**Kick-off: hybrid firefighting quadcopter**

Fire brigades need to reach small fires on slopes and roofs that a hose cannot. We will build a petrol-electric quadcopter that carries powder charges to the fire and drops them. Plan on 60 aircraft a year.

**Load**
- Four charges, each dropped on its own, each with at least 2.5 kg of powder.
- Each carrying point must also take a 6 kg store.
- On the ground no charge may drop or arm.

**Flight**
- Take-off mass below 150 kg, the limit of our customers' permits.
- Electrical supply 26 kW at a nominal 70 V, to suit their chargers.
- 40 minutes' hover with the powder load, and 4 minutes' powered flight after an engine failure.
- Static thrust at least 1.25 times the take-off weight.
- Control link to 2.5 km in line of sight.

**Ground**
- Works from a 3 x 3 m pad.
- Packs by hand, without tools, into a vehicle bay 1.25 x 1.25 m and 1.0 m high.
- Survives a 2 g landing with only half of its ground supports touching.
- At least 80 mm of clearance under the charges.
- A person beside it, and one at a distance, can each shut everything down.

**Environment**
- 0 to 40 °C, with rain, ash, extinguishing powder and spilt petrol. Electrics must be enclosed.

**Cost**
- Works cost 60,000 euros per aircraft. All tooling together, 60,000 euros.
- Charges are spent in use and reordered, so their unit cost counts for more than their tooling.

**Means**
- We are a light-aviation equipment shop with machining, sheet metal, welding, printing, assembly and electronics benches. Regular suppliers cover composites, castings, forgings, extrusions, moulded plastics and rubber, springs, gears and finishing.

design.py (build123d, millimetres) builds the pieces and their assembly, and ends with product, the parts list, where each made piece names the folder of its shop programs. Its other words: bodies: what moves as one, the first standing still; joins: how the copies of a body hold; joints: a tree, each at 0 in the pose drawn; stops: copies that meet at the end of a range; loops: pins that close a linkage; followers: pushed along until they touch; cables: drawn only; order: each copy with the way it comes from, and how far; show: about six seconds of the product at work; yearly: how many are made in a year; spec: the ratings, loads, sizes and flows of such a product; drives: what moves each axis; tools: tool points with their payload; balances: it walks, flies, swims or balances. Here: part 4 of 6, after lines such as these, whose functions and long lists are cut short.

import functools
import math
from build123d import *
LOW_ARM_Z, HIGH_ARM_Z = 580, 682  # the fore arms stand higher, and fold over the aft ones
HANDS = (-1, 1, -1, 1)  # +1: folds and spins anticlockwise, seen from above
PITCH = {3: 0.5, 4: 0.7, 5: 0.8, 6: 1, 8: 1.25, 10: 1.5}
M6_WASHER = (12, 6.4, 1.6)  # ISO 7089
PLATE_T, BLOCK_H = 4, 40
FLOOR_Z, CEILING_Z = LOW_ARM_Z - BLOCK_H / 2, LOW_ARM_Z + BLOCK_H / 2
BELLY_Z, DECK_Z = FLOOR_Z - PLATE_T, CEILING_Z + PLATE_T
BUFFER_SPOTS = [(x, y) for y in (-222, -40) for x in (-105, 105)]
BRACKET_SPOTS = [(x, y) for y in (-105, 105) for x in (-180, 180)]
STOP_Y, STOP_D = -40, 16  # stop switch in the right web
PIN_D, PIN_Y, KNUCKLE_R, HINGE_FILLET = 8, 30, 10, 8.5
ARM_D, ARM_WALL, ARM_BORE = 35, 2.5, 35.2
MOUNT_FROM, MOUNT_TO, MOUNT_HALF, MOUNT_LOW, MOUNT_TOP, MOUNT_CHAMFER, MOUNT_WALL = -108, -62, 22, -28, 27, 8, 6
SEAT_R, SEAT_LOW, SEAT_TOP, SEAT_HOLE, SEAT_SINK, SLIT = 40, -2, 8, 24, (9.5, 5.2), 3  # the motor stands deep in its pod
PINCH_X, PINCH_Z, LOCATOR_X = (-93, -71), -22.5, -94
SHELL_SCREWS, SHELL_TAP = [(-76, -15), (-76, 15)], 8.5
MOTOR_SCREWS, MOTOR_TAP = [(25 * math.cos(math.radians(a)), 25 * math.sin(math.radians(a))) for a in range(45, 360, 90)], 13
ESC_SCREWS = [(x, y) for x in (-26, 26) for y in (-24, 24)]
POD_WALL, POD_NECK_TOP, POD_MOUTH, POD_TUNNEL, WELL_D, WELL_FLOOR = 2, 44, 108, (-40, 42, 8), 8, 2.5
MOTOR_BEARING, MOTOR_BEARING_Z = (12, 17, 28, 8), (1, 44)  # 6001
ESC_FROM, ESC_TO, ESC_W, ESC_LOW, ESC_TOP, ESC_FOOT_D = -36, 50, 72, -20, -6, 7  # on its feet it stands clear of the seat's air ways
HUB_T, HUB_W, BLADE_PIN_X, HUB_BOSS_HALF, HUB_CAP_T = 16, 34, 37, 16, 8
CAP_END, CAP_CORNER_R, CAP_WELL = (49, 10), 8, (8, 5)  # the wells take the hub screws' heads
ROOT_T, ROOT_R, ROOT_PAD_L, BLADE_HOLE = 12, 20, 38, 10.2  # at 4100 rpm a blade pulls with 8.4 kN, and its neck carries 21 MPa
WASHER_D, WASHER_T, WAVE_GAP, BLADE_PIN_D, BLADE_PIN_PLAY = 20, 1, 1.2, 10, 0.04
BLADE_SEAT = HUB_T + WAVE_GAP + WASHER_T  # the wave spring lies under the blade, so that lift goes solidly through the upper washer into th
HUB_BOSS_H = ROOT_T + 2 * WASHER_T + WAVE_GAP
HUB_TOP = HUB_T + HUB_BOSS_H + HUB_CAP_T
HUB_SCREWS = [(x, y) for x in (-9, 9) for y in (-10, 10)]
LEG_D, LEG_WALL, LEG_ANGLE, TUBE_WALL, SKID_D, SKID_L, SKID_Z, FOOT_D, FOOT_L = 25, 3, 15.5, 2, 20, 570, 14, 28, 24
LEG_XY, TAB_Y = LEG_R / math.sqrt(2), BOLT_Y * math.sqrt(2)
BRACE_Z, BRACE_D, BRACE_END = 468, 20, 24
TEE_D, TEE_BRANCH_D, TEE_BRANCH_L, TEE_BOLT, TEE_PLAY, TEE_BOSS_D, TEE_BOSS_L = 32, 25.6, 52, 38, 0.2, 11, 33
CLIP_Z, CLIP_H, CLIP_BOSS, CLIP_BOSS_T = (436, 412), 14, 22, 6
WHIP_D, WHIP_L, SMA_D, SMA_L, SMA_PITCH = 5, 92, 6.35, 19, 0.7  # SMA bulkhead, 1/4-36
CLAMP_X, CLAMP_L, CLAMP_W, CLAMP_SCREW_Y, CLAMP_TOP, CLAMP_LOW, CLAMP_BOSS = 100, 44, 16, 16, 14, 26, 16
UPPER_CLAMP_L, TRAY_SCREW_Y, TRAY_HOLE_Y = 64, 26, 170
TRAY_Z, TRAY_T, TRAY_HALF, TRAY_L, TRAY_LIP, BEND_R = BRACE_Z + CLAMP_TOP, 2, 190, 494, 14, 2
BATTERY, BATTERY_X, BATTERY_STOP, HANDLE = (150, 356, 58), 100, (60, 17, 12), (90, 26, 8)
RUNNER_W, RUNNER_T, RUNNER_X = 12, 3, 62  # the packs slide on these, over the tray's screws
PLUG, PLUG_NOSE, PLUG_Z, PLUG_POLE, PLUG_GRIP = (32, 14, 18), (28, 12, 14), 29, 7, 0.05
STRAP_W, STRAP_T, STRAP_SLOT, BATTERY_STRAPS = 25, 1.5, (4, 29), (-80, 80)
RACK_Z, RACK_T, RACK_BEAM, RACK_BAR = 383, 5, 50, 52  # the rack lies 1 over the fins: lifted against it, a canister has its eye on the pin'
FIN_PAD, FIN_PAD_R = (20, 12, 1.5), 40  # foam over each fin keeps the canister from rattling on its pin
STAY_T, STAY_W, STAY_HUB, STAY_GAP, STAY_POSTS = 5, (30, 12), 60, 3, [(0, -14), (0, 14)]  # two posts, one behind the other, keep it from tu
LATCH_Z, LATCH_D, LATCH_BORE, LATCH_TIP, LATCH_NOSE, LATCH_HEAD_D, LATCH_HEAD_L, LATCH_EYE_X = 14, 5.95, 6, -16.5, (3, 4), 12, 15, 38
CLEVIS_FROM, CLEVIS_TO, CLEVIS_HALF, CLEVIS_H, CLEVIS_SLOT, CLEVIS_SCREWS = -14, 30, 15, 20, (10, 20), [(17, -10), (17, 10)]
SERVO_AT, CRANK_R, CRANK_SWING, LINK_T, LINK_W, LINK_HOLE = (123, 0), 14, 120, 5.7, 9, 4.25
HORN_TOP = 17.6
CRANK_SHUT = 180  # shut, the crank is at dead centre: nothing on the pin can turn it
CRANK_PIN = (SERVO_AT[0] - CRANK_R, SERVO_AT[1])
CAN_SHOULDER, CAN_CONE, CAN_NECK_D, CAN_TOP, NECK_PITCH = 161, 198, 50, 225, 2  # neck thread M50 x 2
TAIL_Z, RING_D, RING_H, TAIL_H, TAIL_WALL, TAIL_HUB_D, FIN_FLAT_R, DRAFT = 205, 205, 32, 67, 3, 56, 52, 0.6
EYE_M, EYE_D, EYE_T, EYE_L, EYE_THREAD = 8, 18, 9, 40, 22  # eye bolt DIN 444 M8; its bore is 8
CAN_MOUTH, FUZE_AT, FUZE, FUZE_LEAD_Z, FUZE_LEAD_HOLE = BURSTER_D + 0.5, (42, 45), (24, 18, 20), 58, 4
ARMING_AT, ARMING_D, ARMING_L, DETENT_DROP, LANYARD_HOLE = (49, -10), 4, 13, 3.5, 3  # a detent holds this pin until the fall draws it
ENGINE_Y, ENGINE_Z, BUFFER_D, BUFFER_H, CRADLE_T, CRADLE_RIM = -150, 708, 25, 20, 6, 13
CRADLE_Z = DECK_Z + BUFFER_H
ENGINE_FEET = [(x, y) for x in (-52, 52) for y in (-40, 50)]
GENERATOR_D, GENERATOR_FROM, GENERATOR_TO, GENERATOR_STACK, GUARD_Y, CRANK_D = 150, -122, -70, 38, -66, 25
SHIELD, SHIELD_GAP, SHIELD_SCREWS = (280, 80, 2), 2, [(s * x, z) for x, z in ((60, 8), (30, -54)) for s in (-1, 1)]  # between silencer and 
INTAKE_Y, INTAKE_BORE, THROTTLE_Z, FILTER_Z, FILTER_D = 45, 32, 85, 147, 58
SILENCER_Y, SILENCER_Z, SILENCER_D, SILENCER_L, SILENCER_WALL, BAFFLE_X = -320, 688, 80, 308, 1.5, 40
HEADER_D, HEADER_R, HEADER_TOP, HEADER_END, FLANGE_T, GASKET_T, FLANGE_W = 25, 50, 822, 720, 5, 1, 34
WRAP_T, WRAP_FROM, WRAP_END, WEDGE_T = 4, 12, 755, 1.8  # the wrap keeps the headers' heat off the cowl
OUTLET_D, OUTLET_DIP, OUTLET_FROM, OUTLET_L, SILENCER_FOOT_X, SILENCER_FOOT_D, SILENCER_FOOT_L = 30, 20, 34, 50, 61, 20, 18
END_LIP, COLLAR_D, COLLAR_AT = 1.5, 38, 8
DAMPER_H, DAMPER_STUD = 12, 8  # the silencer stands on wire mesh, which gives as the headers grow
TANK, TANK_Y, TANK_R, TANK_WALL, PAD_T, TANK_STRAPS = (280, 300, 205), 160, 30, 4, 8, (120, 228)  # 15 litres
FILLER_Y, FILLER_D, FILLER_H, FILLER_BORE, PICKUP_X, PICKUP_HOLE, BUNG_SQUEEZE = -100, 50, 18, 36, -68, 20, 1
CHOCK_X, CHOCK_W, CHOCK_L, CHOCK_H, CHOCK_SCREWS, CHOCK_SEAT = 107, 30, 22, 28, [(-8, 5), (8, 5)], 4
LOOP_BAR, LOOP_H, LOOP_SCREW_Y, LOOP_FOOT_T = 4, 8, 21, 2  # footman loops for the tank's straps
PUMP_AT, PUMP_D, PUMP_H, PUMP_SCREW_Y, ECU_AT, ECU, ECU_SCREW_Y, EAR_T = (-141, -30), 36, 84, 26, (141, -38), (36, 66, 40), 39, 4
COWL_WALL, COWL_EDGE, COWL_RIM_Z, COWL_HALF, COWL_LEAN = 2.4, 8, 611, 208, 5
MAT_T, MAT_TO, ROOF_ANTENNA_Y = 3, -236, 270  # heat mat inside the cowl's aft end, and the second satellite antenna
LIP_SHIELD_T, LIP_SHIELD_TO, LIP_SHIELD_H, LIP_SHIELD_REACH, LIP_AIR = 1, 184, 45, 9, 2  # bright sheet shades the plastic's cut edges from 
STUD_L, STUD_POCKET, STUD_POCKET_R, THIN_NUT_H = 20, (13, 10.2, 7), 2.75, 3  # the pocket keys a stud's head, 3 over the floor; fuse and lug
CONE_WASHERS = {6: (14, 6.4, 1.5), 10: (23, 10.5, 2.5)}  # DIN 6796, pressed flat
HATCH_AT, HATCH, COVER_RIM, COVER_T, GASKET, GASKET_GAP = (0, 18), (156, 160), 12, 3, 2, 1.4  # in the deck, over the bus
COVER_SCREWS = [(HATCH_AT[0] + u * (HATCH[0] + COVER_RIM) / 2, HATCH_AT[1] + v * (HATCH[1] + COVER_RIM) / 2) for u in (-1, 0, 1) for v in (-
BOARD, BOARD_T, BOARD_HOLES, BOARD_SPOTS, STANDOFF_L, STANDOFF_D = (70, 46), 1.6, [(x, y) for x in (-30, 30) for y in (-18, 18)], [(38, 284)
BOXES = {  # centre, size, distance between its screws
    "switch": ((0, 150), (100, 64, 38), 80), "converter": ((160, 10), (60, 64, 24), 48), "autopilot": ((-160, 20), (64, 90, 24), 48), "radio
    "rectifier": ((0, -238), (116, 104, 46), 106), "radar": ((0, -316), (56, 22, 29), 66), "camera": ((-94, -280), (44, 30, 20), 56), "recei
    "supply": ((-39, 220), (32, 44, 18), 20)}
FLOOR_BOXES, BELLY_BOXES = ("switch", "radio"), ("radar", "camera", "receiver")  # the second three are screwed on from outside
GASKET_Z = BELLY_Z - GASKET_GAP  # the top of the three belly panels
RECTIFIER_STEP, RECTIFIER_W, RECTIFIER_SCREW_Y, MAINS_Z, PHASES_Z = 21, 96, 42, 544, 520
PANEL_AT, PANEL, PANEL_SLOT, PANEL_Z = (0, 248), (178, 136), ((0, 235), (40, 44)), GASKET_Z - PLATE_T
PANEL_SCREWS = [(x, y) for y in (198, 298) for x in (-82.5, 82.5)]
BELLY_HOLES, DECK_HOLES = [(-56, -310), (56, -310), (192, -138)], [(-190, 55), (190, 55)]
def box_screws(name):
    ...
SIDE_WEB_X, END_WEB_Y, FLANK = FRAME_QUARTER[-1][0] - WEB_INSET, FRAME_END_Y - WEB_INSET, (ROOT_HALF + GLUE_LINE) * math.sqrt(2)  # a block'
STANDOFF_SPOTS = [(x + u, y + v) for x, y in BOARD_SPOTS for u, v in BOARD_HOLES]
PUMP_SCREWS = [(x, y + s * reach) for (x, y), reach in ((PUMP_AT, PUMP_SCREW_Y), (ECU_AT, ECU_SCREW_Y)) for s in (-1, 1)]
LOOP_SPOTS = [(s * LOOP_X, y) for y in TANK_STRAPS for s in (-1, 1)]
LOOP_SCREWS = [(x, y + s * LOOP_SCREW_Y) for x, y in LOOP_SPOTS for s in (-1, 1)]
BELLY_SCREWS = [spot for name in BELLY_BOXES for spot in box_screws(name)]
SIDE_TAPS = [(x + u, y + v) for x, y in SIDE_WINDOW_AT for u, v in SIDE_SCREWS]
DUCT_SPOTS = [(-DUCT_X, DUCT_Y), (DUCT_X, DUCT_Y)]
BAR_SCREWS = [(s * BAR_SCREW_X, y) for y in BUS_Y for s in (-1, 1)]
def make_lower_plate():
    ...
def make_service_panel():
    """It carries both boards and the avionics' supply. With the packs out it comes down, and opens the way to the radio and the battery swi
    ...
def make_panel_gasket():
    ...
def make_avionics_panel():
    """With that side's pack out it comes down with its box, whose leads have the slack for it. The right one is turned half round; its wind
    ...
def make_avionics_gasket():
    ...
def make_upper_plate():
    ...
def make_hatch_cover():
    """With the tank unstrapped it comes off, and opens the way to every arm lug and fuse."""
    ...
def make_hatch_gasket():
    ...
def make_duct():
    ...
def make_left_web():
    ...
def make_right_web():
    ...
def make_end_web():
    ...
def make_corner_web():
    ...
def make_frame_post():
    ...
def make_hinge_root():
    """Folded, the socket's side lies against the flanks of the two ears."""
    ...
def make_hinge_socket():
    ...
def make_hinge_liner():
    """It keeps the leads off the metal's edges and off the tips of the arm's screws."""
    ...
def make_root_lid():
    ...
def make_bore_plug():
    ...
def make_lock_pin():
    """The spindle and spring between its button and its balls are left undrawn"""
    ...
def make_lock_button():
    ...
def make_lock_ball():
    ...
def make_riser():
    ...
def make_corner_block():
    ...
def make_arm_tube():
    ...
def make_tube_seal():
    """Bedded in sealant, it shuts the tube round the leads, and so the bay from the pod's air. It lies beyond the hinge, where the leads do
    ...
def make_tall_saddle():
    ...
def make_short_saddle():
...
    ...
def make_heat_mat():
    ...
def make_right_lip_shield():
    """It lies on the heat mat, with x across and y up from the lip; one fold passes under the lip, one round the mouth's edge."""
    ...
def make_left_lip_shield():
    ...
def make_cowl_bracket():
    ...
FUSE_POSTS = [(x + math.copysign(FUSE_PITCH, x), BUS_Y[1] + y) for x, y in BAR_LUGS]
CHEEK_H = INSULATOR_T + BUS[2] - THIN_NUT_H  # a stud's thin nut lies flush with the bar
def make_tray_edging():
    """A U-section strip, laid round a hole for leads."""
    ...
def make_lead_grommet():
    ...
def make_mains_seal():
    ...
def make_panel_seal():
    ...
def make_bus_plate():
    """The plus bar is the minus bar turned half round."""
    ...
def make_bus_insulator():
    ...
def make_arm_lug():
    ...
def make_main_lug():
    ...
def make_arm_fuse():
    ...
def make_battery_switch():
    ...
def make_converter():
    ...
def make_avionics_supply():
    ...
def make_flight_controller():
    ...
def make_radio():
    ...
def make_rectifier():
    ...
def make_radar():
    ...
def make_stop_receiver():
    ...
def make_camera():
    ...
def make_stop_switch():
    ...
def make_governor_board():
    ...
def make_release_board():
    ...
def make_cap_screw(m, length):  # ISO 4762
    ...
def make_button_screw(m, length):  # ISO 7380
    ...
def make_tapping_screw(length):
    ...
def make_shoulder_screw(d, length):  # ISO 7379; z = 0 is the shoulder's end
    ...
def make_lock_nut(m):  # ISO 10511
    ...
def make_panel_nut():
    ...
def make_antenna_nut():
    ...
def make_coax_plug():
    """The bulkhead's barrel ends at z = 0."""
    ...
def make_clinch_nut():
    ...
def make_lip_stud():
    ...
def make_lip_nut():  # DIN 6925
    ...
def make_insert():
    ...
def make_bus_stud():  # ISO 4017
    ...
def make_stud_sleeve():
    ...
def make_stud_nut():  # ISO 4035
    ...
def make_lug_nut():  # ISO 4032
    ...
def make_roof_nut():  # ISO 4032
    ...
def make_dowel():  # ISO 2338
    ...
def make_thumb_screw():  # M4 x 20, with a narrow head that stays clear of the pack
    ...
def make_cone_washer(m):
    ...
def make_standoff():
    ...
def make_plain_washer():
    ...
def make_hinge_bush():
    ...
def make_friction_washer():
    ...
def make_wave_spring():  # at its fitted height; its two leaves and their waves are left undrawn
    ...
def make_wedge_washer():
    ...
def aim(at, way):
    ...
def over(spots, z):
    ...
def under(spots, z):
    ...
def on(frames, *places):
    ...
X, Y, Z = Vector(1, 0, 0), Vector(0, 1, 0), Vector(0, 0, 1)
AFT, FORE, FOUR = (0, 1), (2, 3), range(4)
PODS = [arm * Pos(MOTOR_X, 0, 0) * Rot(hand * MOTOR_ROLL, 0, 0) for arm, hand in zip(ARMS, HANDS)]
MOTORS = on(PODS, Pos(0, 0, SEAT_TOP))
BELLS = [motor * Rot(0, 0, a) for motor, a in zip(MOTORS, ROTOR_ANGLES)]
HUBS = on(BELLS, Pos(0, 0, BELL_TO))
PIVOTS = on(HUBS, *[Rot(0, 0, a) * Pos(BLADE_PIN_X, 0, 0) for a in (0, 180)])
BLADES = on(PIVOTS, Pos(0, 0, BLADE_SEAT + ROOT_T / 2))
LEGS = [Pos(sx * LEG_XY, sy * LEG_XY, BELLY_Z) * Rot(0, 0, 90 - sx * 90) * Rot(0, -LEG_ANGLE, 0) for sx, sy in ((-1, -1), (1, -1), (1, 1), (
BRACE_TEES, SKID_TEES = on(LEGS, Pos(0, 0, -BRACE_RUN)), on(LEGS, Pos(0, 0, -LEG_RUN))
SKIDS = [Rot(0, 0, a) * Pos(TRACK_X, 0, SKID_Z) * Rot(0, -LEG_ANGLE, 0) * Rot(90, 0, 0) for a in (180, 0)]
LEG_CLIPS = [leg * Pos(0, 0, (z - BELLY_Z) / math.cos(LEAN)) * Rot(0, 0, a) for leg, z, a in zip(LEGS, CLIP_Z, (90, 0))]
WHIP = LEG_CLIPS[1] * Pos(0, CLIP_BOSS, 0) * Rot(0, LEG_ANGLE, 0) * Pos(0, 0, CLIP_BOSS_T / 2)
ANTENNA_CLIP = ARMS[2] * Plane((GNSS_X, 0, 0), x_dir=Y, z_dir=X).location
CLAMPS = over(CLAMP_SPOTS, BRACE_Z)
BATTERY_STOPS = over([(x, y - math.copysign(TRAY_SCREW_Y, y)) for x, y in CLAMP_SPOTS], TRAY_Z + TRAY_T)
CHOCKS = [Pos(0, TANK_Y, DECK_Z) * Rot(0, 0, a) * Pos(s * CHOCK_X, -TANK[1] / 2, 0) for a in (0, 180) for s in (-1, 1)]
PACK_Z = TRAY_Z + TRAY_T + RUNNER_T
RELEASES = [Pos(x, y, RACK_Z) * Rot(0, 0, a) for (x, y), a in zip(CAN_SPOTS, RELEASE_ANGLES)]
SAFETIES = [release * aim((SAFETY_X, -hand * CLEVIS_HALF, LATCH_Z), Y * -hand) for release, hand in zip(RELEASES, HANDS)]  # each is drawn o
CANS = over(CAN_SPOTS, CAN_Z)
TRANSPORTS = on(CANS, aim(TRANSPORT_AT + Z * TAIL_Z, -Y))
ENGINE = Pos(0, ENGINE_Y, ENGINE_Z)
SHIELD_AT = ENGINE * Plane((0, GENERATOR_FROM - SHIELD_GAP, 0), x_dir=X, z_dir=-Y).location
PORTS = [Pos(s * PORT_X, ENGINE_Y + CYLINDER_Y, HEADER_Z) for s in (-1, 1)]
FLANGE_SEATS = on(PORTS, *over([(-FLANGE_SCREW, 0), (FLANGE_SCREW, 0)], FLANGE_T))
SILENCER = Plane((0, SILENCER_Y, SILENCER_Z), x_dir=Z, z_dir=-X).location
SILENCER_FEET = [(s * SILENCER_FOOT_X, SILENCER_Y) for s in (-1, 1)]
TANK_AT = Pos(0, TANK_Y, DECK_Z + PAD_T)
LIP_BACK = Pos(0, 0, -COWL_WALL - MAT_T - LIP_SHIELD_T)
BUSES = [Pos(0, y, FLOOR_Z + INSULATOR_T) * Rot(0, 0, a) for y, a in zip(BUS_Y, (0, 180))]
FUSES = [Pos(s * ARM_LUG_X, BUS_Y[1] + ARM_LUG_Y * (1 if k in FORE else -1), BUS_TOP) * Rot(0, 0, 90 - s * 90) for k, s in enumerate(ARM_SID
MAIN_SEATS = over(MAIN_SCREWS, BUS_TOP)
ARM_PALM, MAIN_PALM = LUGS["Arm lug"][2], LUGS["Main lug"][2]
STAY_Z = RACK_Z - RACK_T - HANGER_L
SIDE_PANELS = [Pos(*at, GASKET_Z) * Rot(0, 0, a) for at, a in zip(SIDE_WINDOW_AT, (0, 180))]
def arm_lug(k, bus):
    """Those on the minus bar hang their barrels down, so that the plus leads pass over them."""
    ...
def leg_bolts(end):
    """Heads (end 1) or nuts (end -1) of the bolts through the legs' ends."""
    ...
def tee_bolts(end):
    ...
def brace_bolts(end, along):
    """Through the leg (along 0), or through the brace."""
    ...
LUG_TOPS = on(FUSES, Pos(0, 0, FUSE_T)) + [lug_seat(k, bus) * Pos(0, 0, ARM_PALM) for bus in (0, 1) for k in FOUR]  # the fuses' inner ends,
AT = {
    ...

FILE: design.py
    "Pinch screw": on(PODS, *[aim((x, MOUNT_HALF, PINCH_Z), Y) for x in PINCH_X]), "Locating screw": on(PODS, Pos(LOCATOR_X, 0, MOUNT_TOP)),
    "Shell screw": on(PODS, *over(SHELL_SCREWS, MOUNT_TOP + WELL_FLOOR)), "Motor screw": on(PODS, *under(MOTOR_SCREWS, SEAT_LOW + SEAT_SINK[1])), "Controller screw": on(PODS, *under(ESC_SCREWS, ESC_LOW - POD_WALL)),
    "Motor base": MOTORS, "Motor stator": MOTORS, "Motor bell": BELLS, "Motor magnets": BELLS,
    "Motor bearing inner": on(MOTORS, *[Pos(0, 0, z) for z in MOTOR_BEARING_Z]), "Motor bearing outer": on(MOTORS, *[Pos(0, 0, z) for z in MOTOR_BEARING_Z]),
    "Rotor hub": HUBS, "Hub cap": on(HUBS, Pos(0, 0, HUB_T + HUB_BOSS_H)), "Hub screw": on(HUBS, *over(HUB_SCREWS, HUB_TOP - CAP_WELL[1])),
    "Clockwise blade": [b for n, b in enumerate(BLADES) if HANDS[n // 2] < 0], "Anticlockwise blade": [b for n, b in enumerate(BLADES) if HANDS[n // 2] > 0],
    "Blade pin": on(PIVOTS, Pos(0, 0, BLADE_PIN_SEAT)), "Friction washer": on(PIVOTS, Pos(0, 0, BLADE_SEAT - WASHER_T), Pos(0, 0, BLADE_SEAT + ROOT_T)),
    "Blade washer": on(PIVOTS, aim(Z * BLADE_PIN_SEAT, -Z)), "Blade nut": on(PIVOTS, aim(Z * (BLADE_PIN_SEAT - M6_WASHER[2]), -Z)),
    "Wave spring": on(PIVOTS, Pos(0, 0, HUB_T)),
    "Leg socket": LEGS, "Leg": LEGS, "Brace tee": BRACE_TEES, "Skid tee": SKID_TEES, "Skid": SKIDS,
    "Brace": [Plane((0, s * LEG_XY, BRACE_Z), x_dir=Y, z_dir=X).location for s in (-1, 1)],
    "Skid foot": on(SKIDS, *[aim(Z * s * (SKID_L / 2 - FOOT_L + 4), Z * s) for s in (-1, 1)]),
    "Leg bolt": leg_bolts(1), "Leg nut": leg_bolts(-1), "Tee bolt": tee_bolts(1), "Tee nut": tee_bolts(-1),
    "Brace bolt": brace_bolts(1, 0), "Brace end bolt": brace_bolts(1, TEE_BOLT), "Brace nut": brace_bolts(-1, 0) + brace_bolts(-1, TEE_BOLT),
    "Leg clip": LEG_CLIPS, "Antenna clip": [ANTENNA_CLIP],
    "Clip screw": on(LEG_CLIPS, aim((6, -LEG_D / 2 - 6, 0), X)) + [ANTENNA_CLIP * aim((ARM_D / 2 + 6, 6, 0), Y)],
    "Whip antenna": [WHIP], "Antenna nut": [WHIP * aim(Z * -CLIP_BOSS_T, -Z)], "Coax plug": [WHIP * aim(Z * -SMA_L, -Z)],
    "Insert": [ANTENNA_CLIP * aim(Y * GNSS_SEAT, Y)], "Satellite antenna": [ANTENNA_CLIP * aim(Y * GNSS_SEAT, Y), ROOF_ANTENNA.location],
    "Roof nut": [ROOF_ANTENNA.location * aim(Z * -COWL_WALL, -Z)],
    "Upper clamp": CLAMPS, "Lower clamp": CLAMPS, "Clamp screw": on(CLAMPS, *under(CLAMP_SCREWS, -CLAMP_TOP)),
    "Tray screw": over([(x, y + math.copysign(TRAY_SCREW_Y, y)) for x, y in CLAMP_SPOTS], TRAY_Z + TRAY_T), "Battery stop": BATTERY_STOPS,
    "Stop screw": on(BATTERY_STOPS[:2], Pos(0, 0, BATTERY_STOP[2])), "Thumb screw": on(BATTERY_STOPS[2:], Pos(0, 0, BATTERY_STOP[2])),
    "Battery tray": [Pos(0, 0, TRAY_Z)], "Battery": over([(-BATTERY_X, 0), (BATTERY_X, 0)], PACK_Z),
    "Runner": over([(s * BATTERY_X + t * RUNNER_X, 0) for s in (-1, 1) for t in (-1, 1)], TRAY_Z + TRAY_T),
    "Battery strap": [Pos(s * BATTERY_X, y, PACK_Z) * Rot(0, 0, 90 - s * 90) for s in (-1, 1) for y in BATTERY_STRAPS],
    "Battery plug": over([(s * BATTERY_X, BATTERY_END) for s in (-1, 1)], PACK_Z + PLUG_Z), "Tray edging": over(TRAY_HOLES, TRAY_Z),
    "Hanger": over(CLAMP_SPOTS, RACK_Z) + over(STAY_POSTS, STAY_Z), "Centre post": over(STAY_POSTS, RACK_Z),
    "Rack plate": [Pos(0, 0, RACK_Z - RACK_T)], "Sway stay": [Pos(0, 0, STAY_Z - STAY_T)],
    "Rack screw": over(STAY_POSTS, TRAY_Z + TRAY_T) + under(CLAMP_SPOTS, RACK_Z - RACK_T),
    "Stay screw": under(STAY_POSTS, STAY_Z - STAY_T),
    "Fin pad": on(RELEASES, *[Rot(0, 0, a) * Pos(FIN_PAD_R, 0, -RACK_T) for a in range(0, 360, 90)]),
    "Clevis": RELEASES, "Clevis screw": on(RELEASES, *over(CLEVIS_SCREWS, CLEVIS_H)),
    "Release pin": on(RELEASES, Plane((CLEVIS_TO, 0, LATCH_Z), x_dir=Z, z_dir=X).location),
    "Release link": on(RELEASES, Pos(LATCH_EYE_X, 0, HORN_TOP)), "Safety pin": SAFETIES,
    "Link screw": on(RELEASES, *over([(LATCH_EYE_X, 0), CRANK_PIN], HORN_TOP)),
    "Servo case": on(RELEASES, Pos(*SERVO_AT)), "Servo horn": on(RELEASES, Pos(*SERVO_AT) * Rot(0, 0, CRANK_SHUT)), "Servo screw": on(RELEASES, *over(SERVO_SCREWS, 2.5)),
    "Canister shell": CANS, "Powder charge": CANS, "Neck seal": on(CANS, Pos(0, 0, CAN_TOP)), "Burster": CANS, "Canister tail": on(CANS, Pos(0, 0, TAIL_Z)),
    "Eye bolt": on(RELEASES, Pos(0, 0, LATCH_Z - (EYE_M - LATCH_D) / 2)),
    "Fuze": on(CANS, Pos(0, 0, TAIL_Z)), "Arming pin": on(CANS, Pos(*ARMING_AT, TAIL_Z + FUZE_TOP)), "Transport pin": TRANSPORTS,
    "Fuze screw": on(CANS, aim((FUZE_AT[0], FIN_FACE + 0.03, TAIL_Z + FUZE_AT[1]), (0, 1, -TAIL_LEAN))),
    "Rubber mount": over(BUFFER_SPOTS, DECK_Z), "Cradle": [Pos(0, 0, CRADLE_Z)],
    "Cradle screw": over(BUFFER_SPOTS, CRADLE_Z + CRADLE_T) + under(SILENCER_FEET, CRADLE_Z), "Engine screw": on([ENGINE], *under(ENGINE_FEET, CRADLE_Z - ENGINE_Z)),
    "Engine block": [ENGINE], "Crankshaft": [ENGINE], "Crank bearing": [ENGINE * aim(Y * y, Y) for y in CRANK_BEARING_Y],
    "Generator stator": [ENGINE * aim(Y * GENERATOR_TO, -Y)], "Generator guard": [ENGINE * Plane(Y * GUARD_Y, x_dir=X, z_dir=-Y).location],
    "Heat shield": [SHIELD_AT], "Shield screw": on([SHIELD_AT], *over(SHIELD_SCREWS, SHIELD[2])), "Air filter": [ENGINE * aim((0, 10, FILTER_Z), -Y)],
    "Throttle plate": [ENGINE * Pos(0, INTAKE_Y, THROTTLE_Z)], "Throttle servo": [ENGINE * Pos(0, INTAKE_Y, THROTTLE_Z)],
    "Silencer shell": [SILENCER], "Silencer end": [SILENCER * aim(Z * s * SHELL_L / 2, Z * s) for s in (-1, 1)], "Baffle": [SILENCER * aim(Z * s * BAFFLE_X, Z * s) for s in (-1, 1)],
    "Outlet": [SILENCER * aim(OUTLET_WAY * OUTLET_FROM, OUTLET_WAY)], "Outlet collar": [SILENCER * aim(OUTLET_WAY * (OUTLET_FROM + COLLAR_AT), OUTLET_WAY)],
    "Mesh damper": over(SILENCER_FEET, CRADLE_Z + CRADLE_T), "Silencer foot": over(SILENCER_FEET, CRADLE_Z + CRADLE_T + DAMPER_H),
    "Header": PORTS, "Header flange": PORTS, "Exhaust gasket": on(PORTS, Pos(0, 0, -GASKET_T)), "Header wrap": PORTS,
    "Wedge washer": FLANGE_SEATS, "Flange screw": on(FLANGE_SEATS, Pos(0, 0, WEDGE_T)),
    "Tank": [TANK_AT], "Tank pad": [Pos(0, TANK_Y, DECK_Z)], "Tank strap": over([(0, y) for y in TANK_STRAPS], DECK_Z),
    "Footman loop": over(LOOP_SPOTS, DECK_Z), "Loop screw": over(LOOP_SCREWS, DECK_Z + LOOP_FOOT_T), "Spill tray": [TANK_AT * Pos(0, FILLER_Y, TANK[2])],
    "Tank chock": CHOCKS, "Chock screw": on(CHOCKS, *over(CHOCK_SCREWS, CHOCK_SEAT)),
    "Filler cap": [TANK_AT * Pos(0, FILLER_Y, TANK[2] + FILLER_H)], "Fuel pickup": [TANK_AT * Pos(PICKUP_X, 0, TANK[2])],
    "Fuel pump": over([PUMP_AT], DECK_Z), "Engine controller": over([ECU_AT], DECK_Z), "Pump screw": over(PUMP_SCREWS, DECK_Z + EAR_T),
    "Cowl": [Pos()], "Heat mat": [Pos()], "Cowl bracket": [Pos(x, y, DECK_Z) * Rot(0, 0, 180 * (x < 0)) for x, y in BRACKET_SPOTS],
    "Clinch nut": [cowl_screw(*spot).location * aim(Z * -(COWL_WALL + TRAY_T), -Z) for spot in BRACKET_SPOTS], "Cowl screw": [cowl_screw(*spot).location for spot in BRACKET_SPOTS],
    "Left lip shield": [LIP_FACE.location * LIP_BACK], "Right lip shield": [LIP_FACE.location * LIP_BACK], "Lip stud": LIP_SEATS, "Lip nut": on(LIP_SEATS, Pos(0, 0, MAT_T + LIP_SHIELD_T)),
    "Hatch gasket": [Pos(0, 0, DECK_Z)], "Hatch cover": [Pos(0, 0, DECK_Z + GASKET_GAP)], "Cover screw": over(COVER_SCREWS, DECK_Z + GASKET_GAP + COVER_T),
    "Duct": over(DUCT_SPOTS, DECK_Z), "Mains seal": [Pos()], "Panel seal": [Pos(0, 0, PANEL_Z)],
    "Lead grommet": over(BELLY_HOLES, BELLY_Z) + over(DECK_HOLES, CEILING_Z), "Service panel": [Pos(0, 0, PANEL_Z)], "Panel gasket": [Pos(0, 0, GASKET_Z)], "Panel screw": under(PANEL_SCREWS, PANEL_Z),
    "Bus plate": BUSES, "Bus insulator": [Pos(0, 0, FLOOR_Z)], "Bus screw": under(BAR_SCREWS, BELLY_Z),
    "Bus stud": under(FUSE_POSTS, FLOOR_Z + STUD_POCKET[2]), "Stud sleeve": over(FUSE_POSTS, FLOOR_Z + STUD_POCKET[2]), "Stud nut": over(FUSE_POSTS, FLOOR_Z + CHEEK_H),
    "Main lug": [seat * Pos(0, 0, n * MAIN_PALM) * Rot(0, 0, (90 if n != bus else -90)) for bus, seat in enumerate(MAIN_SEATS) for n in (0, 1)],
    "Cone washer": on(MAIN_SEATS, Pos(0, 0, 2 * MAIN_PALM)), "Main screw": on(MAIN_SEATS, Pos(0, 0, 2 * MAIN_PALM + CONE_WASHERS[10][2])),
    "Arm fuse": FUSES, "Arm lug": [arm_lug(k, bus) for bus in (0, 1) for k in FOUR],
    "Lug washer": LUG_TOPS, "Lug screw": on(LUG_TOPS[:8], Pos(0, 0, CONE_WASHERS[6][2])), "Lug nut": on(LUG_TOPS[8:], Pos(0, 0, CONE_WASHERS[6][2])),
    "Battery switch": over([BOXES["switch"][0]], FLOOR_Z), "Radio": over([BOXES["radio"][0]], FLOOR_Z),
    "Flight controller": over([BOXES["autopilot"][0]], GASKET_Z), "Converter": over([BOXES["converter"][0]], GASKET_Z), "Avionics supply": over([BOXES["supply"][0]], GASKET_Z),
    "Avionics panel": on(SIDE_PANELS, Pos(0, 0, -COVER_T)), "Avionics gasket": SIDE_PANELS, "Avionics screw": under(SIDE_TAPS, GASKET_Z - COVER_T),
    "Rectifier": under([BOXES["rectifier"][0]], BELLY_Z), "Radar": under([BOXES["radar"][0]], BELLY_Z), "Camera": [Pos(*BOXES["camera"][0], BELLY_Z) * Rot(0, 180, 0)],
    "Stop receiver": under([BOXES["receiver"][0]], BELLY_Z), "Rectifier screw": under(box_screws("rectifier"), BELLY_Z - RECTIFIER_STEP), "Radar screw": under(BELLY_SCREWS[:2], BELLY_Z - EAR_T),
    "Ear screw": under(BELLY_SCREWS[2:], BELLY_Z - EAR_T),
    "Box screw": under([s for n in FLOOR_BOXES for s in box_screws(n)], BELLY_Z) + under(box_screws("autopilot") + box_screws("converter"), GASKET_Z - COVER_T) + under(box_screws("supply"), PANEL_Z),
    "Stop switch": [aim((SIDE_WEB_X + PLATE_T / 2, STOP_Y, LOW_ARM_Z), X)], "Panel nut": [aim((SIDE_WEB_X - PLATE_T / 2, STOP_Y, LOW_ARM_Z), -X)],
    "Standoff": over(STANDOFF_SPOTS, PANEL_Z), "Board screw": over(STANDOFF_SPOTS, PANEL_Z + STANDOFF_L + BOARD_T),
    "Governor board": over(BOARD_SPOTS[:1], PANEL_Z + STANDOFF_L), "Release board": over(BOARD_SPOTS[1:], PANEL_Z + STANDOFF_L),
}


def placed(piece, name):
    return [place * piece for place in AT[name]]


if __name__ == "__main__":
    assembly = Compound(children=[
        *placed(make_lower_plate(), "Lower plate"),  # Lower plate
        *placed(make_upper_plate(), "Upper plate"),  # Upper plate

        *placed(make_hatch_cover(), "Hatch cover"),  # Hatch cover
        *placed(make_hatch_gasket(), "Hatch gasket"),  # Hatch gasket
        *placed(make_button_screw(4, 8), "Cover screw"),  # Cover screw
        *placed(make_duct(), "Duct"),  # Duct
        *placed(make_left_web(), "Left web"),  # Left web
        *placed(make_right_web(), "Right web"),  # Right web
        *placed(make_end_web(), "End web"),  # End web
        *placed(make_corner_web(), "Corner web"),  # Corner web
        *placed(make_frame_post(), "Frame post"),  # Frame post
        *placed(make_button_screw(6, 16), "Post screw"),  # Post screw
        *placed(make_hinge_root(), "Hinge root"),  # Hinge root
        *placed(make_hinge_socket(), "Hinge socket"),  # Hinge socket
        *placed(make_riser(), "Riser"),  # Riser
        *placed(make_corner_block(), "Corner block"),  # Corner block
        *placed(make_dowel(), "Dowel"),  # Dowel
        *placed(make_hinge_liner(), "Hinge liner"),  # Hinge liner
        *placed(make_root_lid(), "Root lid"),  # Root lid
        *placed(make_bore_plug(), "Bore plug"),  # Bore plug
        *placed(make_cap_screw(5, 55), "Root screw"),  # Root screw
        *placed(make_cap_screw(5, 65), "Frame screw"),  # Frame screw
        *placed(make_cap_screw(5, 65), "Fore leg screw"),  # Fore leg screw
        *placed(make_lock_nut(5), "Root nut"),  # Root nut
        *placed(make_hinge_bush(), "Hinge bush"),  # Hinge bush
        *placed(make_shoulder_screw(PIN_D, BLOCK_H), "Hinge pin"),  # Hinge pin
        *placed(make_plain_washer(), "Hinge washer"),  # Hinge washer
        *placed(make_lock_nut(6), "Hinge nut"),  # Hinge nut
        *placed(make_lock_pin(), "Lock pin"),  # Lock pin
        *placed(make_lock_button(), "Lock button"),  # Lock button
        *placed(make_lock_ball(), "Lock ball"),  # Lock ball
        *placed(make_arm_tube(), "Arm tube"),  # Arm tube
        *placed(make_tube_seal(), "Tube seal"),  # Tube seal
        *placed(make_button_screw(4, 6), "Arm screw"),  # Arm screw
        *placed(make_tall_saddle(), "Tall saddle"),  # Tall saddle
        *placed(make_short_saddle(), "Short saddle"),  # Short saddle
        *placed(make_saddle_cap(), "Saddle cap"),  # Saddle cap
        *placed(make_cap_screw(4, 50), "Tall saddle screw"),  # Tall saddle screw
        *placed(make_cap_screw(4, 40), "Short saddle screw"),  # Short saddle screw
        *placed(make_aft_radiator(), "Aft radiator"),  # Aft radiator
        *placed(make_fore_radiator(), "Fore radiator"),  # Fore radiator
        *placed(make_motor_mount(), "Motor mount"),  # Motor mount
        *placed(make_upper_shell(), "Upper shell"),  # Upper shell
        *placed(make_lower_shell(), "Lower shell"),  # Lower shell
        *placed(make_speed_controller(), "Speed controller"),  # Speed controller
        *placed(make_arm_plug(), "Arm plug"),  # Arm plug
        *placed(make_tapping_screw(25), "Pod screw"),  # Pod screw
        *placed(make_cap_screw(4, 40), "Pinch screw"),  # Pinch screw
        *placed(make_cap_screw(4, 12), "Locating screw"),  # Locating screw
        *placed(make_cap_screw(4, 10), "Shell screw"),  # Shell screw
        *placed(make_cap_screw(5, 16), "Motor screw"),  # Motor screw
        *placed(make_cap_screw(3, 25), "Controller screw"),  # Controller screw
        *placed(make_motor_base(), "Motor base"),  # Motor base
        *placed(make_motor_stator(), "Motor stator"),  # Motor stator
        *placed(make_motor_bell(), "Motor bell"),  # Motor bell
        *placed(make_motor_magnets(), "Motor magnets"),  # Motor magnets
        *placed(make_motor_bearing_inner(), "Motor bearing inner"),  # Motor bearing inner
        *placed(make_motor_bearing_outer(), "Motor bearing outer"),  # Motor bearing outer
        *placed(make_rotor_hub(), "Rotor hub"),  # Rotor hub
        *placed(make_hub_cap(), "Hub cap"),  # Hub cap
        *placed(make_cap_screw(4, 40), "Hub screw"),  # Hub screw
        *placed(make_clockwise_blade(), "Clockwise blade"),  # Clockwise blade
        *placed(make_anticlockwise_blade(), "Anticlockwise blade"),  # Anticlockwise blade
        *placed(make_blade_pin(), "Blade pin"),  # Blade pin
        *placed(make_plain_washer(), "Blade washer"),  # Blade washer
        *placed(make_lock_nut(6), "Blade nut"),  # Blade nut
        *placed(make_friction_washer(), "Friction washer"),  # Friction washer
        *placed(make_wave_spring(), "Wave spring"),  # Wave spring
        *placed(make_leg_socket(), "Leg socket"),  # Leg socket
        *placed(make_leg(), "Leg"),  # Leg
        *placed(make_brace_tee(), "Brace tee"),  # Brace tee
        *placed(make_skid_tee(), "Skid tee"),  # Skid tee
        *placed(make_skid(), "Skid"),  # Skid
        *placed(make_brace(), "Brace"),  # Brace
        *placed(make_skid_foot(), "Skid foot"),  # Skid foot
        *placed(make_cap_screw(4, 40), "Leg bolt"),  # Leg bolt
        *placed(make_lock_nut(4), "Leg nut"),  # Leg nut
        *placed(make_cap_screw(4, 40), "Tee bolt"),  # Tee bolt
        *placed(make_lock_nut(4), "Tee nut"),  # Tee nut
        *placed(make_cap_screw(5, 40), "Brace bolt"),  # Brace bolt
        *placed(make_cap_screw(5, 35), "Brace end bolt"),  # Brace end bolt
        *placed(make_lock_nut(5), "Brace nut"),  # Brace nut
        *placed(make_leg_clip(), "Leg clip"),  # Leg clip
        *placed(make_antenna_clip(), "Antenna clip"),  # Antenna clip
        *placed(make_tapping_screw(13), "Clip screw"),  # Clip screw
        *placed(make_whip_antenna(), "Whip antenna"),  # Whip antenna
        *placed(make_antenna_nut(), "Antenna nut"),  # Antenna nut
        *placed(make_coax_plug(), "Coax plug"),  # Coax plug
        *placed(make_insert(), "Insert"),  # Insert
        *placed(make_satellite_antenna(), "Satellite antenna"),  # Satellite antenna
        *placed(make_roof_nut(), "Roof nut"),  # Roof nut
        *placed(make_upper_clamp(), "Upper clamp"),  # Upper clamp
        *placed(make_lower_clamp(), "Lower clamp"),  # Lower clamp
        *placed(make_cap_screw(4, 25), "Clamp screw"),  # Clamp screw
        *placed(make_button_screw(4, 10), "Tray screw"),  # Tray screw
        *placed(make_battery_stop(), "Battery stop"),  # Battery stop
        *placed(make_cap_screw(4, 25), "Stop screw"),  # Stop screw
        *placed(make_thumb_screw(), "Thumb screw"),  # Thumb screw
        *placed(make_runner(), "Runner"),  # Runner
        *placed(make_battery_tray(), "Battery tray"),  # Battery tray
        *placed(make_battery(), "Battery"),  # Battery
        *placed(make_battery_strap(), "Battery strap"),  # Battery strap
        *placed(make_battery_plug(), "Battery plug"),  # Battery plug
        *placed(make_tray_edging(), "Tray edging"),  # Tray edging
        *placed(make_hanger(), "Hanger"),  # Hanger
        *placed(make_centre_post(), "Centre post"),  # Centre post
        *placed(make_rack_plate(), "Rack plate"),  # Rack plate
        *placed(make_sway_stay(), "Sway stay"),  # Sway stay
        *placed(make_button_screw(6, 16), "Rack screw"),  # Rack screw
        *placed(make_button_screw(6, 16), "Stay screw"),  # Stay screw
        *placed(make_clevis(), "Clevis"),  # Clevis
        *placed(make_cap_screw(4, 25), "Clevis screw"),  # Clevis screw
        *placed(make_release_pin(), "Release pin"),  # Release pin
        *placed(make_safety_pin(), "Safety pin"),  # Safety pin
        *placed(make_fin_pad(), "Fin pad"),  # Fin pad
        *placed(make_release_link(), "Release link"),  # Release link
        *placed(make_shoulder_screw(4, 6), "Link screw"),  # Link screw
        *placed(make_servo_case(), "Servo case"),  # Servo case
        *placed(make_servo_horn(), "Servo horn"),  # Servo horn
        *placed(make_button_screw(4, 8), "Servo screw"),  # Servo screw
        *placed(make_canister_shell(), "Canister shell"),  # Canister shell
        *placed(make_powder_charge(), "Powder charge"),  # Powder charge
        *placed(make_neck_seal(), "Neck seal"),  # Neck seal
        *placed(make_burster(), "Burster"),  # Burster
        *placed(make_canister_tail(), "Canister tail"),  # Canister tail
        *placed(make_eye_bolt(), "Eye bolt"),  # Eye bolt
        *placed(make_fuze(), "Fuze"),  # Fuze
        *placed(make_arming_pin(), "Arming pin"),  # Arming pin
        *placed(make_transport_pin(), "Transport pin"),  # Transport pin
        *placed(make_tapping_screw(9.5), "Fuze screw"),  # Fuze screw
        *placed(make_rubber_mount(), "Rubber mount"),  # Rubber mount
        *placed(make_cradle(), "Cradle"),  # Cradle
        *placed(make_cap_screw(6, 12), "Cradle screw"),  # Cradle screw
        *placed(make_cap_screw(6, 16), "Engine screw"),  # Engine screw
        *placed(make_engine_block(), "Engine block"),  # Engine block
        *placed(make_crankshaft(), "Crankshaft"),  # Crankshaft
        *placed(make_crank_bearing(), "Crank bearing"),  # Crank bearing
        *placed(make_generator_stator(), "Generator stator"),  # Generator stator
        *placed(make_generator_guard(), "Generator guard"),  # Generator guard
        *placed(make_heat_shield(), "Heat shield"),  # Heat shield
        *placed(make_button_screw(4, 6), "Shield screw"),  # Shield screw
        *placed(make_air_filter(), "Air filter"),  # Air filter
        *placed(make_throttle_plate(), "Throttle plate"),  # Throttle plate
        *placed(make_throttle_servo(), "Throttle servo"),  # Throttle servo
        *placed(make_silencer_shell(), "Silencer shell"),  # Silencer shell
        *placed(make_silencer_end(), "Silencer end"),  # Silencer end
        *placed(make_baffle(), "Baffle"),  # Baffle
        *placed(make_outlet(), "Outlet"),  # Outlet
        *placed(make_outlet_collar(), "Outlet collar"),  # Outlet collar
        *placed(make_mesh_damper(), "Mesh damper"),  # Mesh damper
        *placed(make_silencer_foot(), "Silencer foot"),  # Silencer foot
        *placed(make_header(), "Header"),  # Header
        *placed(make_header_flange(), "Header flange"),  # Header flange
        *placed(make_exhaust_gasket(), "Exhaust gasket"),  # Exhaust gasket
        *placed(make_header_wrap(), "Header wrap"),  # Header wrap
        *placed(make_wedge_washer(), "Wedge washer"),  # Wedge washer
        *placed(make_cap_screw(5, 16), "Flange screw"),  # Flange screw
        *placed(make_tank(), "Tank"),  # Tank
        *placed(make_tank_pad(), "Tank pad"),  # Tank pad
        *placed(make_tank_strap(), "Tank strap"),  # Tank strap
        *placed(make_footman_loop(), "Footman loop"),  # Footman loop
        *placed(make_button_screw(4, 6), "Loop screw"),  # Loop screw
        *placed(make_spill_tray(), "Spill tray"),  # Spill tray
        *placed(make_tank_chock(), "Tank chock"),  # Tank chock
        *placed(make_button_screw(4, 8), "Chock screw"),  # Chock screw
        *placed(make_filler_cap(), "Filler cap"),  # Filler cap
        *placed(make_fuel_pickup(), "Fuel pickup"),  # Fuel pickup
        *placed(make_fuel_pump(), "Fuel pump"),  # Fuel pump
        *placed(make_engine_controller(), "Engine controller"),  # Engine controller
        *placed(make_button_screw(4, 8), "Pump screw"),  # Pump screw
        *placed(make_cowl(), "Cowl"),  # Cowl
        *placed(make_heat_mat(), "Heat mat"),  # Heat mat
        *placed(make_left_lip_shield(), "Left lip shield"),  # Left lip shield
        *placed(make_right_lip_shield(), "Right lip shield"),  # Right lip shield
        *placed(make_lip_nut(), "Lip nut"),  # Lip nut
        *placed(make_lip_stud(), "Lip stud"),  # Lip stud
        *placed(make_cowl_bracket(), "Cowl bracket"),  # Cowl bracket
        *placed(make_clinch_nut(), "Clinch nut"),  # Clinch nut
        *placed(make_button_screw(4, 8), "Cowl screw"),  # Cowl screw
        *placed(make_lead_grommet(), "Lead grommet"),  # Lead grommet
        *placed(make_mains_seal(), "Mains seal"),  # Mains seal
        *placed(make_panel_seal(), "Panel seal"),  # Panel seal
        *placed(make_service_panel(), "Service panel"),  # Service panel
        *placed(make_panel_gasket(), "Panel gasket"),  # Panel gasket
        *placed(make_button_screw(4, 10), "Panel screw"),  # Panel screw
        *placed(make_avionics_panel(), "Avionics panel"),  # Avionics panel
        *placed(make_avionics_gasket(), "Avionics gasket"),  # Avionics gasket
        *placed(make_button_screw(4, 8), "Avionics screw"),  # Avionics screw
        *placed(make_bus_plate(), "Bus plate"),  # Bus plate
        *placed(make_bus_insulator(), "Bus insulator"),  # Bus insulator
        *placed(make_bus_stud(), "Bus stud"),  # Bus stud
        *placed(make_stud_sleeve(), "Stud sleeve"),  # Stud sleeve
        *placed(make_stud_nut(), "Stud nut"),  # Stud nut
        *placed(make_button_screw(6, 20), "Bus screw"),  # Bus screw
        *placed(make_arm_lug(), "Arm lug"),  # Arm lug
        *placed(make_main_lug(), "Main lug"),  # Main lug
        *placed(make_cone_washer(10), "Cone washer"),  # Cone washer
        *placed(make_button_screw(10, 20), "Main screw"),  # Main screw
        *placed(make_arm_fuse(), "Arm fuse"),  # Arm fuse
        *placed(make_cone_washer(6), "Lug washer"),  # Lug washer
        *placed(make_button_screw(6, 12), "Lug screw"),  # Lug screw
        *placed(make_lug_nut(), "Lug nut"),  # Lug nut
        *placed(make_battery_switch(), "Battery switch"),  # Battery switch
        *placed(make_converter(), "Converter"),  # Converter
        *placed(make_avionics_supply(), "Avionics supply"),  # Avionics supply
        *placed(make_flight_controller(), "Flight controller"),  # Flight controller
        *placed(make_radio(), "Radio"),  # Radio
        *placed(make_rectifier(), "Rectifier"),  # Rectifier
        *placed(make_radar(), "Radar"),  # Radar
        *placed(make_camera(), "Camera"),  # Camera
        *placed(make_stop_receiver(), "Stop receiver"),  # Stop receiver
        *placed(make_cap_screw(4, 25), "Rectifier screw"),  # Rectifier screw
        *placed(make_button_screw(4, 8), "Radar screw"),  # Radar screw
        *placed(make_button_screw(4, 8), "Ear screw"),  # Ear screw
        *placed(make_button_screw(4, 10), "Box screw"),  # Box screw
        *placed(make_stop_switch(), "Stop switch"),  # Stop switch
        *placed(make_panel_nut(), "Panel nut"),  # Panel nut
        *placed(make_standoff(), "Standoff"),  # Standoff
        *placed(make_button_screw(3, 8), "Board screw"),  # Board screw
        *placed(make_governor_board(), "Governor board"),  # Governor board
        *placed(make_release_board(), "Release board"),  # Release board
    ])


# ======== The product
def point(frame, *at):
    return [round(v, 3) for v in (frame * Pos(*at)).position]


def toward(frame, way):
    return [round(v, 6) for v in (frame * Pos(way)).position - frame.position]


def names(name, which=None):
    return [f"{name}-{n + 1}" for n in (range(len(AT[name])) if which is None else which)]


def share(name, k, parts=4):
    """Which copies belong to the k-th arm, leg or release."""
    count = len(AT[name]) // parts
    return range(k * count, (k + 1) * count)


def of(k, *pieces, parts=4):
    return [copy for name in pieces for copy in names(name, share(name, k, parts))]


def blade_of(n):
    k = n // 2
    return ("Clockwise blade" if HANDS[k] < 0 else "Anticlockwise blade"), k // 2 * 2 + n % 2


def blade_name(n):
    return names(blade_of(n)[0], [blade_of(n)[1]])[0]


def cooler(k):
    return ("Tall saddle", "Aft radiator", "Tall saddle screw") if k in AFT else ("Short saddle", "Fore radiator", "Short saddle screw")


def made(name, material, finish, **more):
    return {name: {"folder": name.lower().replace(" ", "_"), "material": material, "finish": finish, **more}}


def bought(name, what, finish=None, material=None, grams=None, **more):
    return {name: {key: value for key, value in dict(bought=what, finish=finish, material=material, grams=grams, **more).items() if value}}


def thread(m, a, b, male=False, pitch=None):
    return {"male": male, "d": m, "pitch": pitch or PITCH[m], "from": list(a), "to": list(b)}


def taps(m, spots, z0, z1):
    return [thread(m, (x, y, z0), (x, y, z1)) for x, y in spots]


def box_taps(name):
    return taps(4, [(-BOXES[name][2] / 2, 0), (BOXES[name][2] / 2, 0)], 0, 8)


HARD, SOFT, SHEET, STAINLESS = "aluminium 7075-T6", "aluminium 6061-T6", "aluminium 5052-H32", "stainless steel 304"
BLACK, NYLON, STEEL, TINTED = "black anodised", "black plastic", "blackened steel", "#a8906c stainless steel"
MOTOR = "brushless outrunner motor 105 x 64, stator 96 x 48, 36 slots, 42 poles, 65 KV, 18S, 17 N m, 25 N m peak, two 6001 bearings, potted windings with a thermistor"
BLADE = "folding propeller blade 41 inch, {}, carbon-filled nylon, 10 mm eye, from a balanced pair"
ENGINE_SET = "petrol engine generator set, water-cooled two-stroke boxer twin, 30 kW at 7000 rpm, water-cooled 70 V starter-generator with potted windings, coolant pump 30 l/min with header tank, injection and throttle servo"
SERVO = "digital servo 40 x 20, steel gears, 7.4 V, 3.2 N m, with a 14 mm aluminium arm"
BALL_LOCK = "ball lock pin 8 x 40, self-locking, mushroom knob, hardened stainless 17-4 PH, 65 kN double shear"
FUZE_UNIT = "height fuze with its own cell, and an arming pin on a 15 N detent; shorted while that or its transport pin is in, armed only after 1 s of free fall"
PIECES = {}
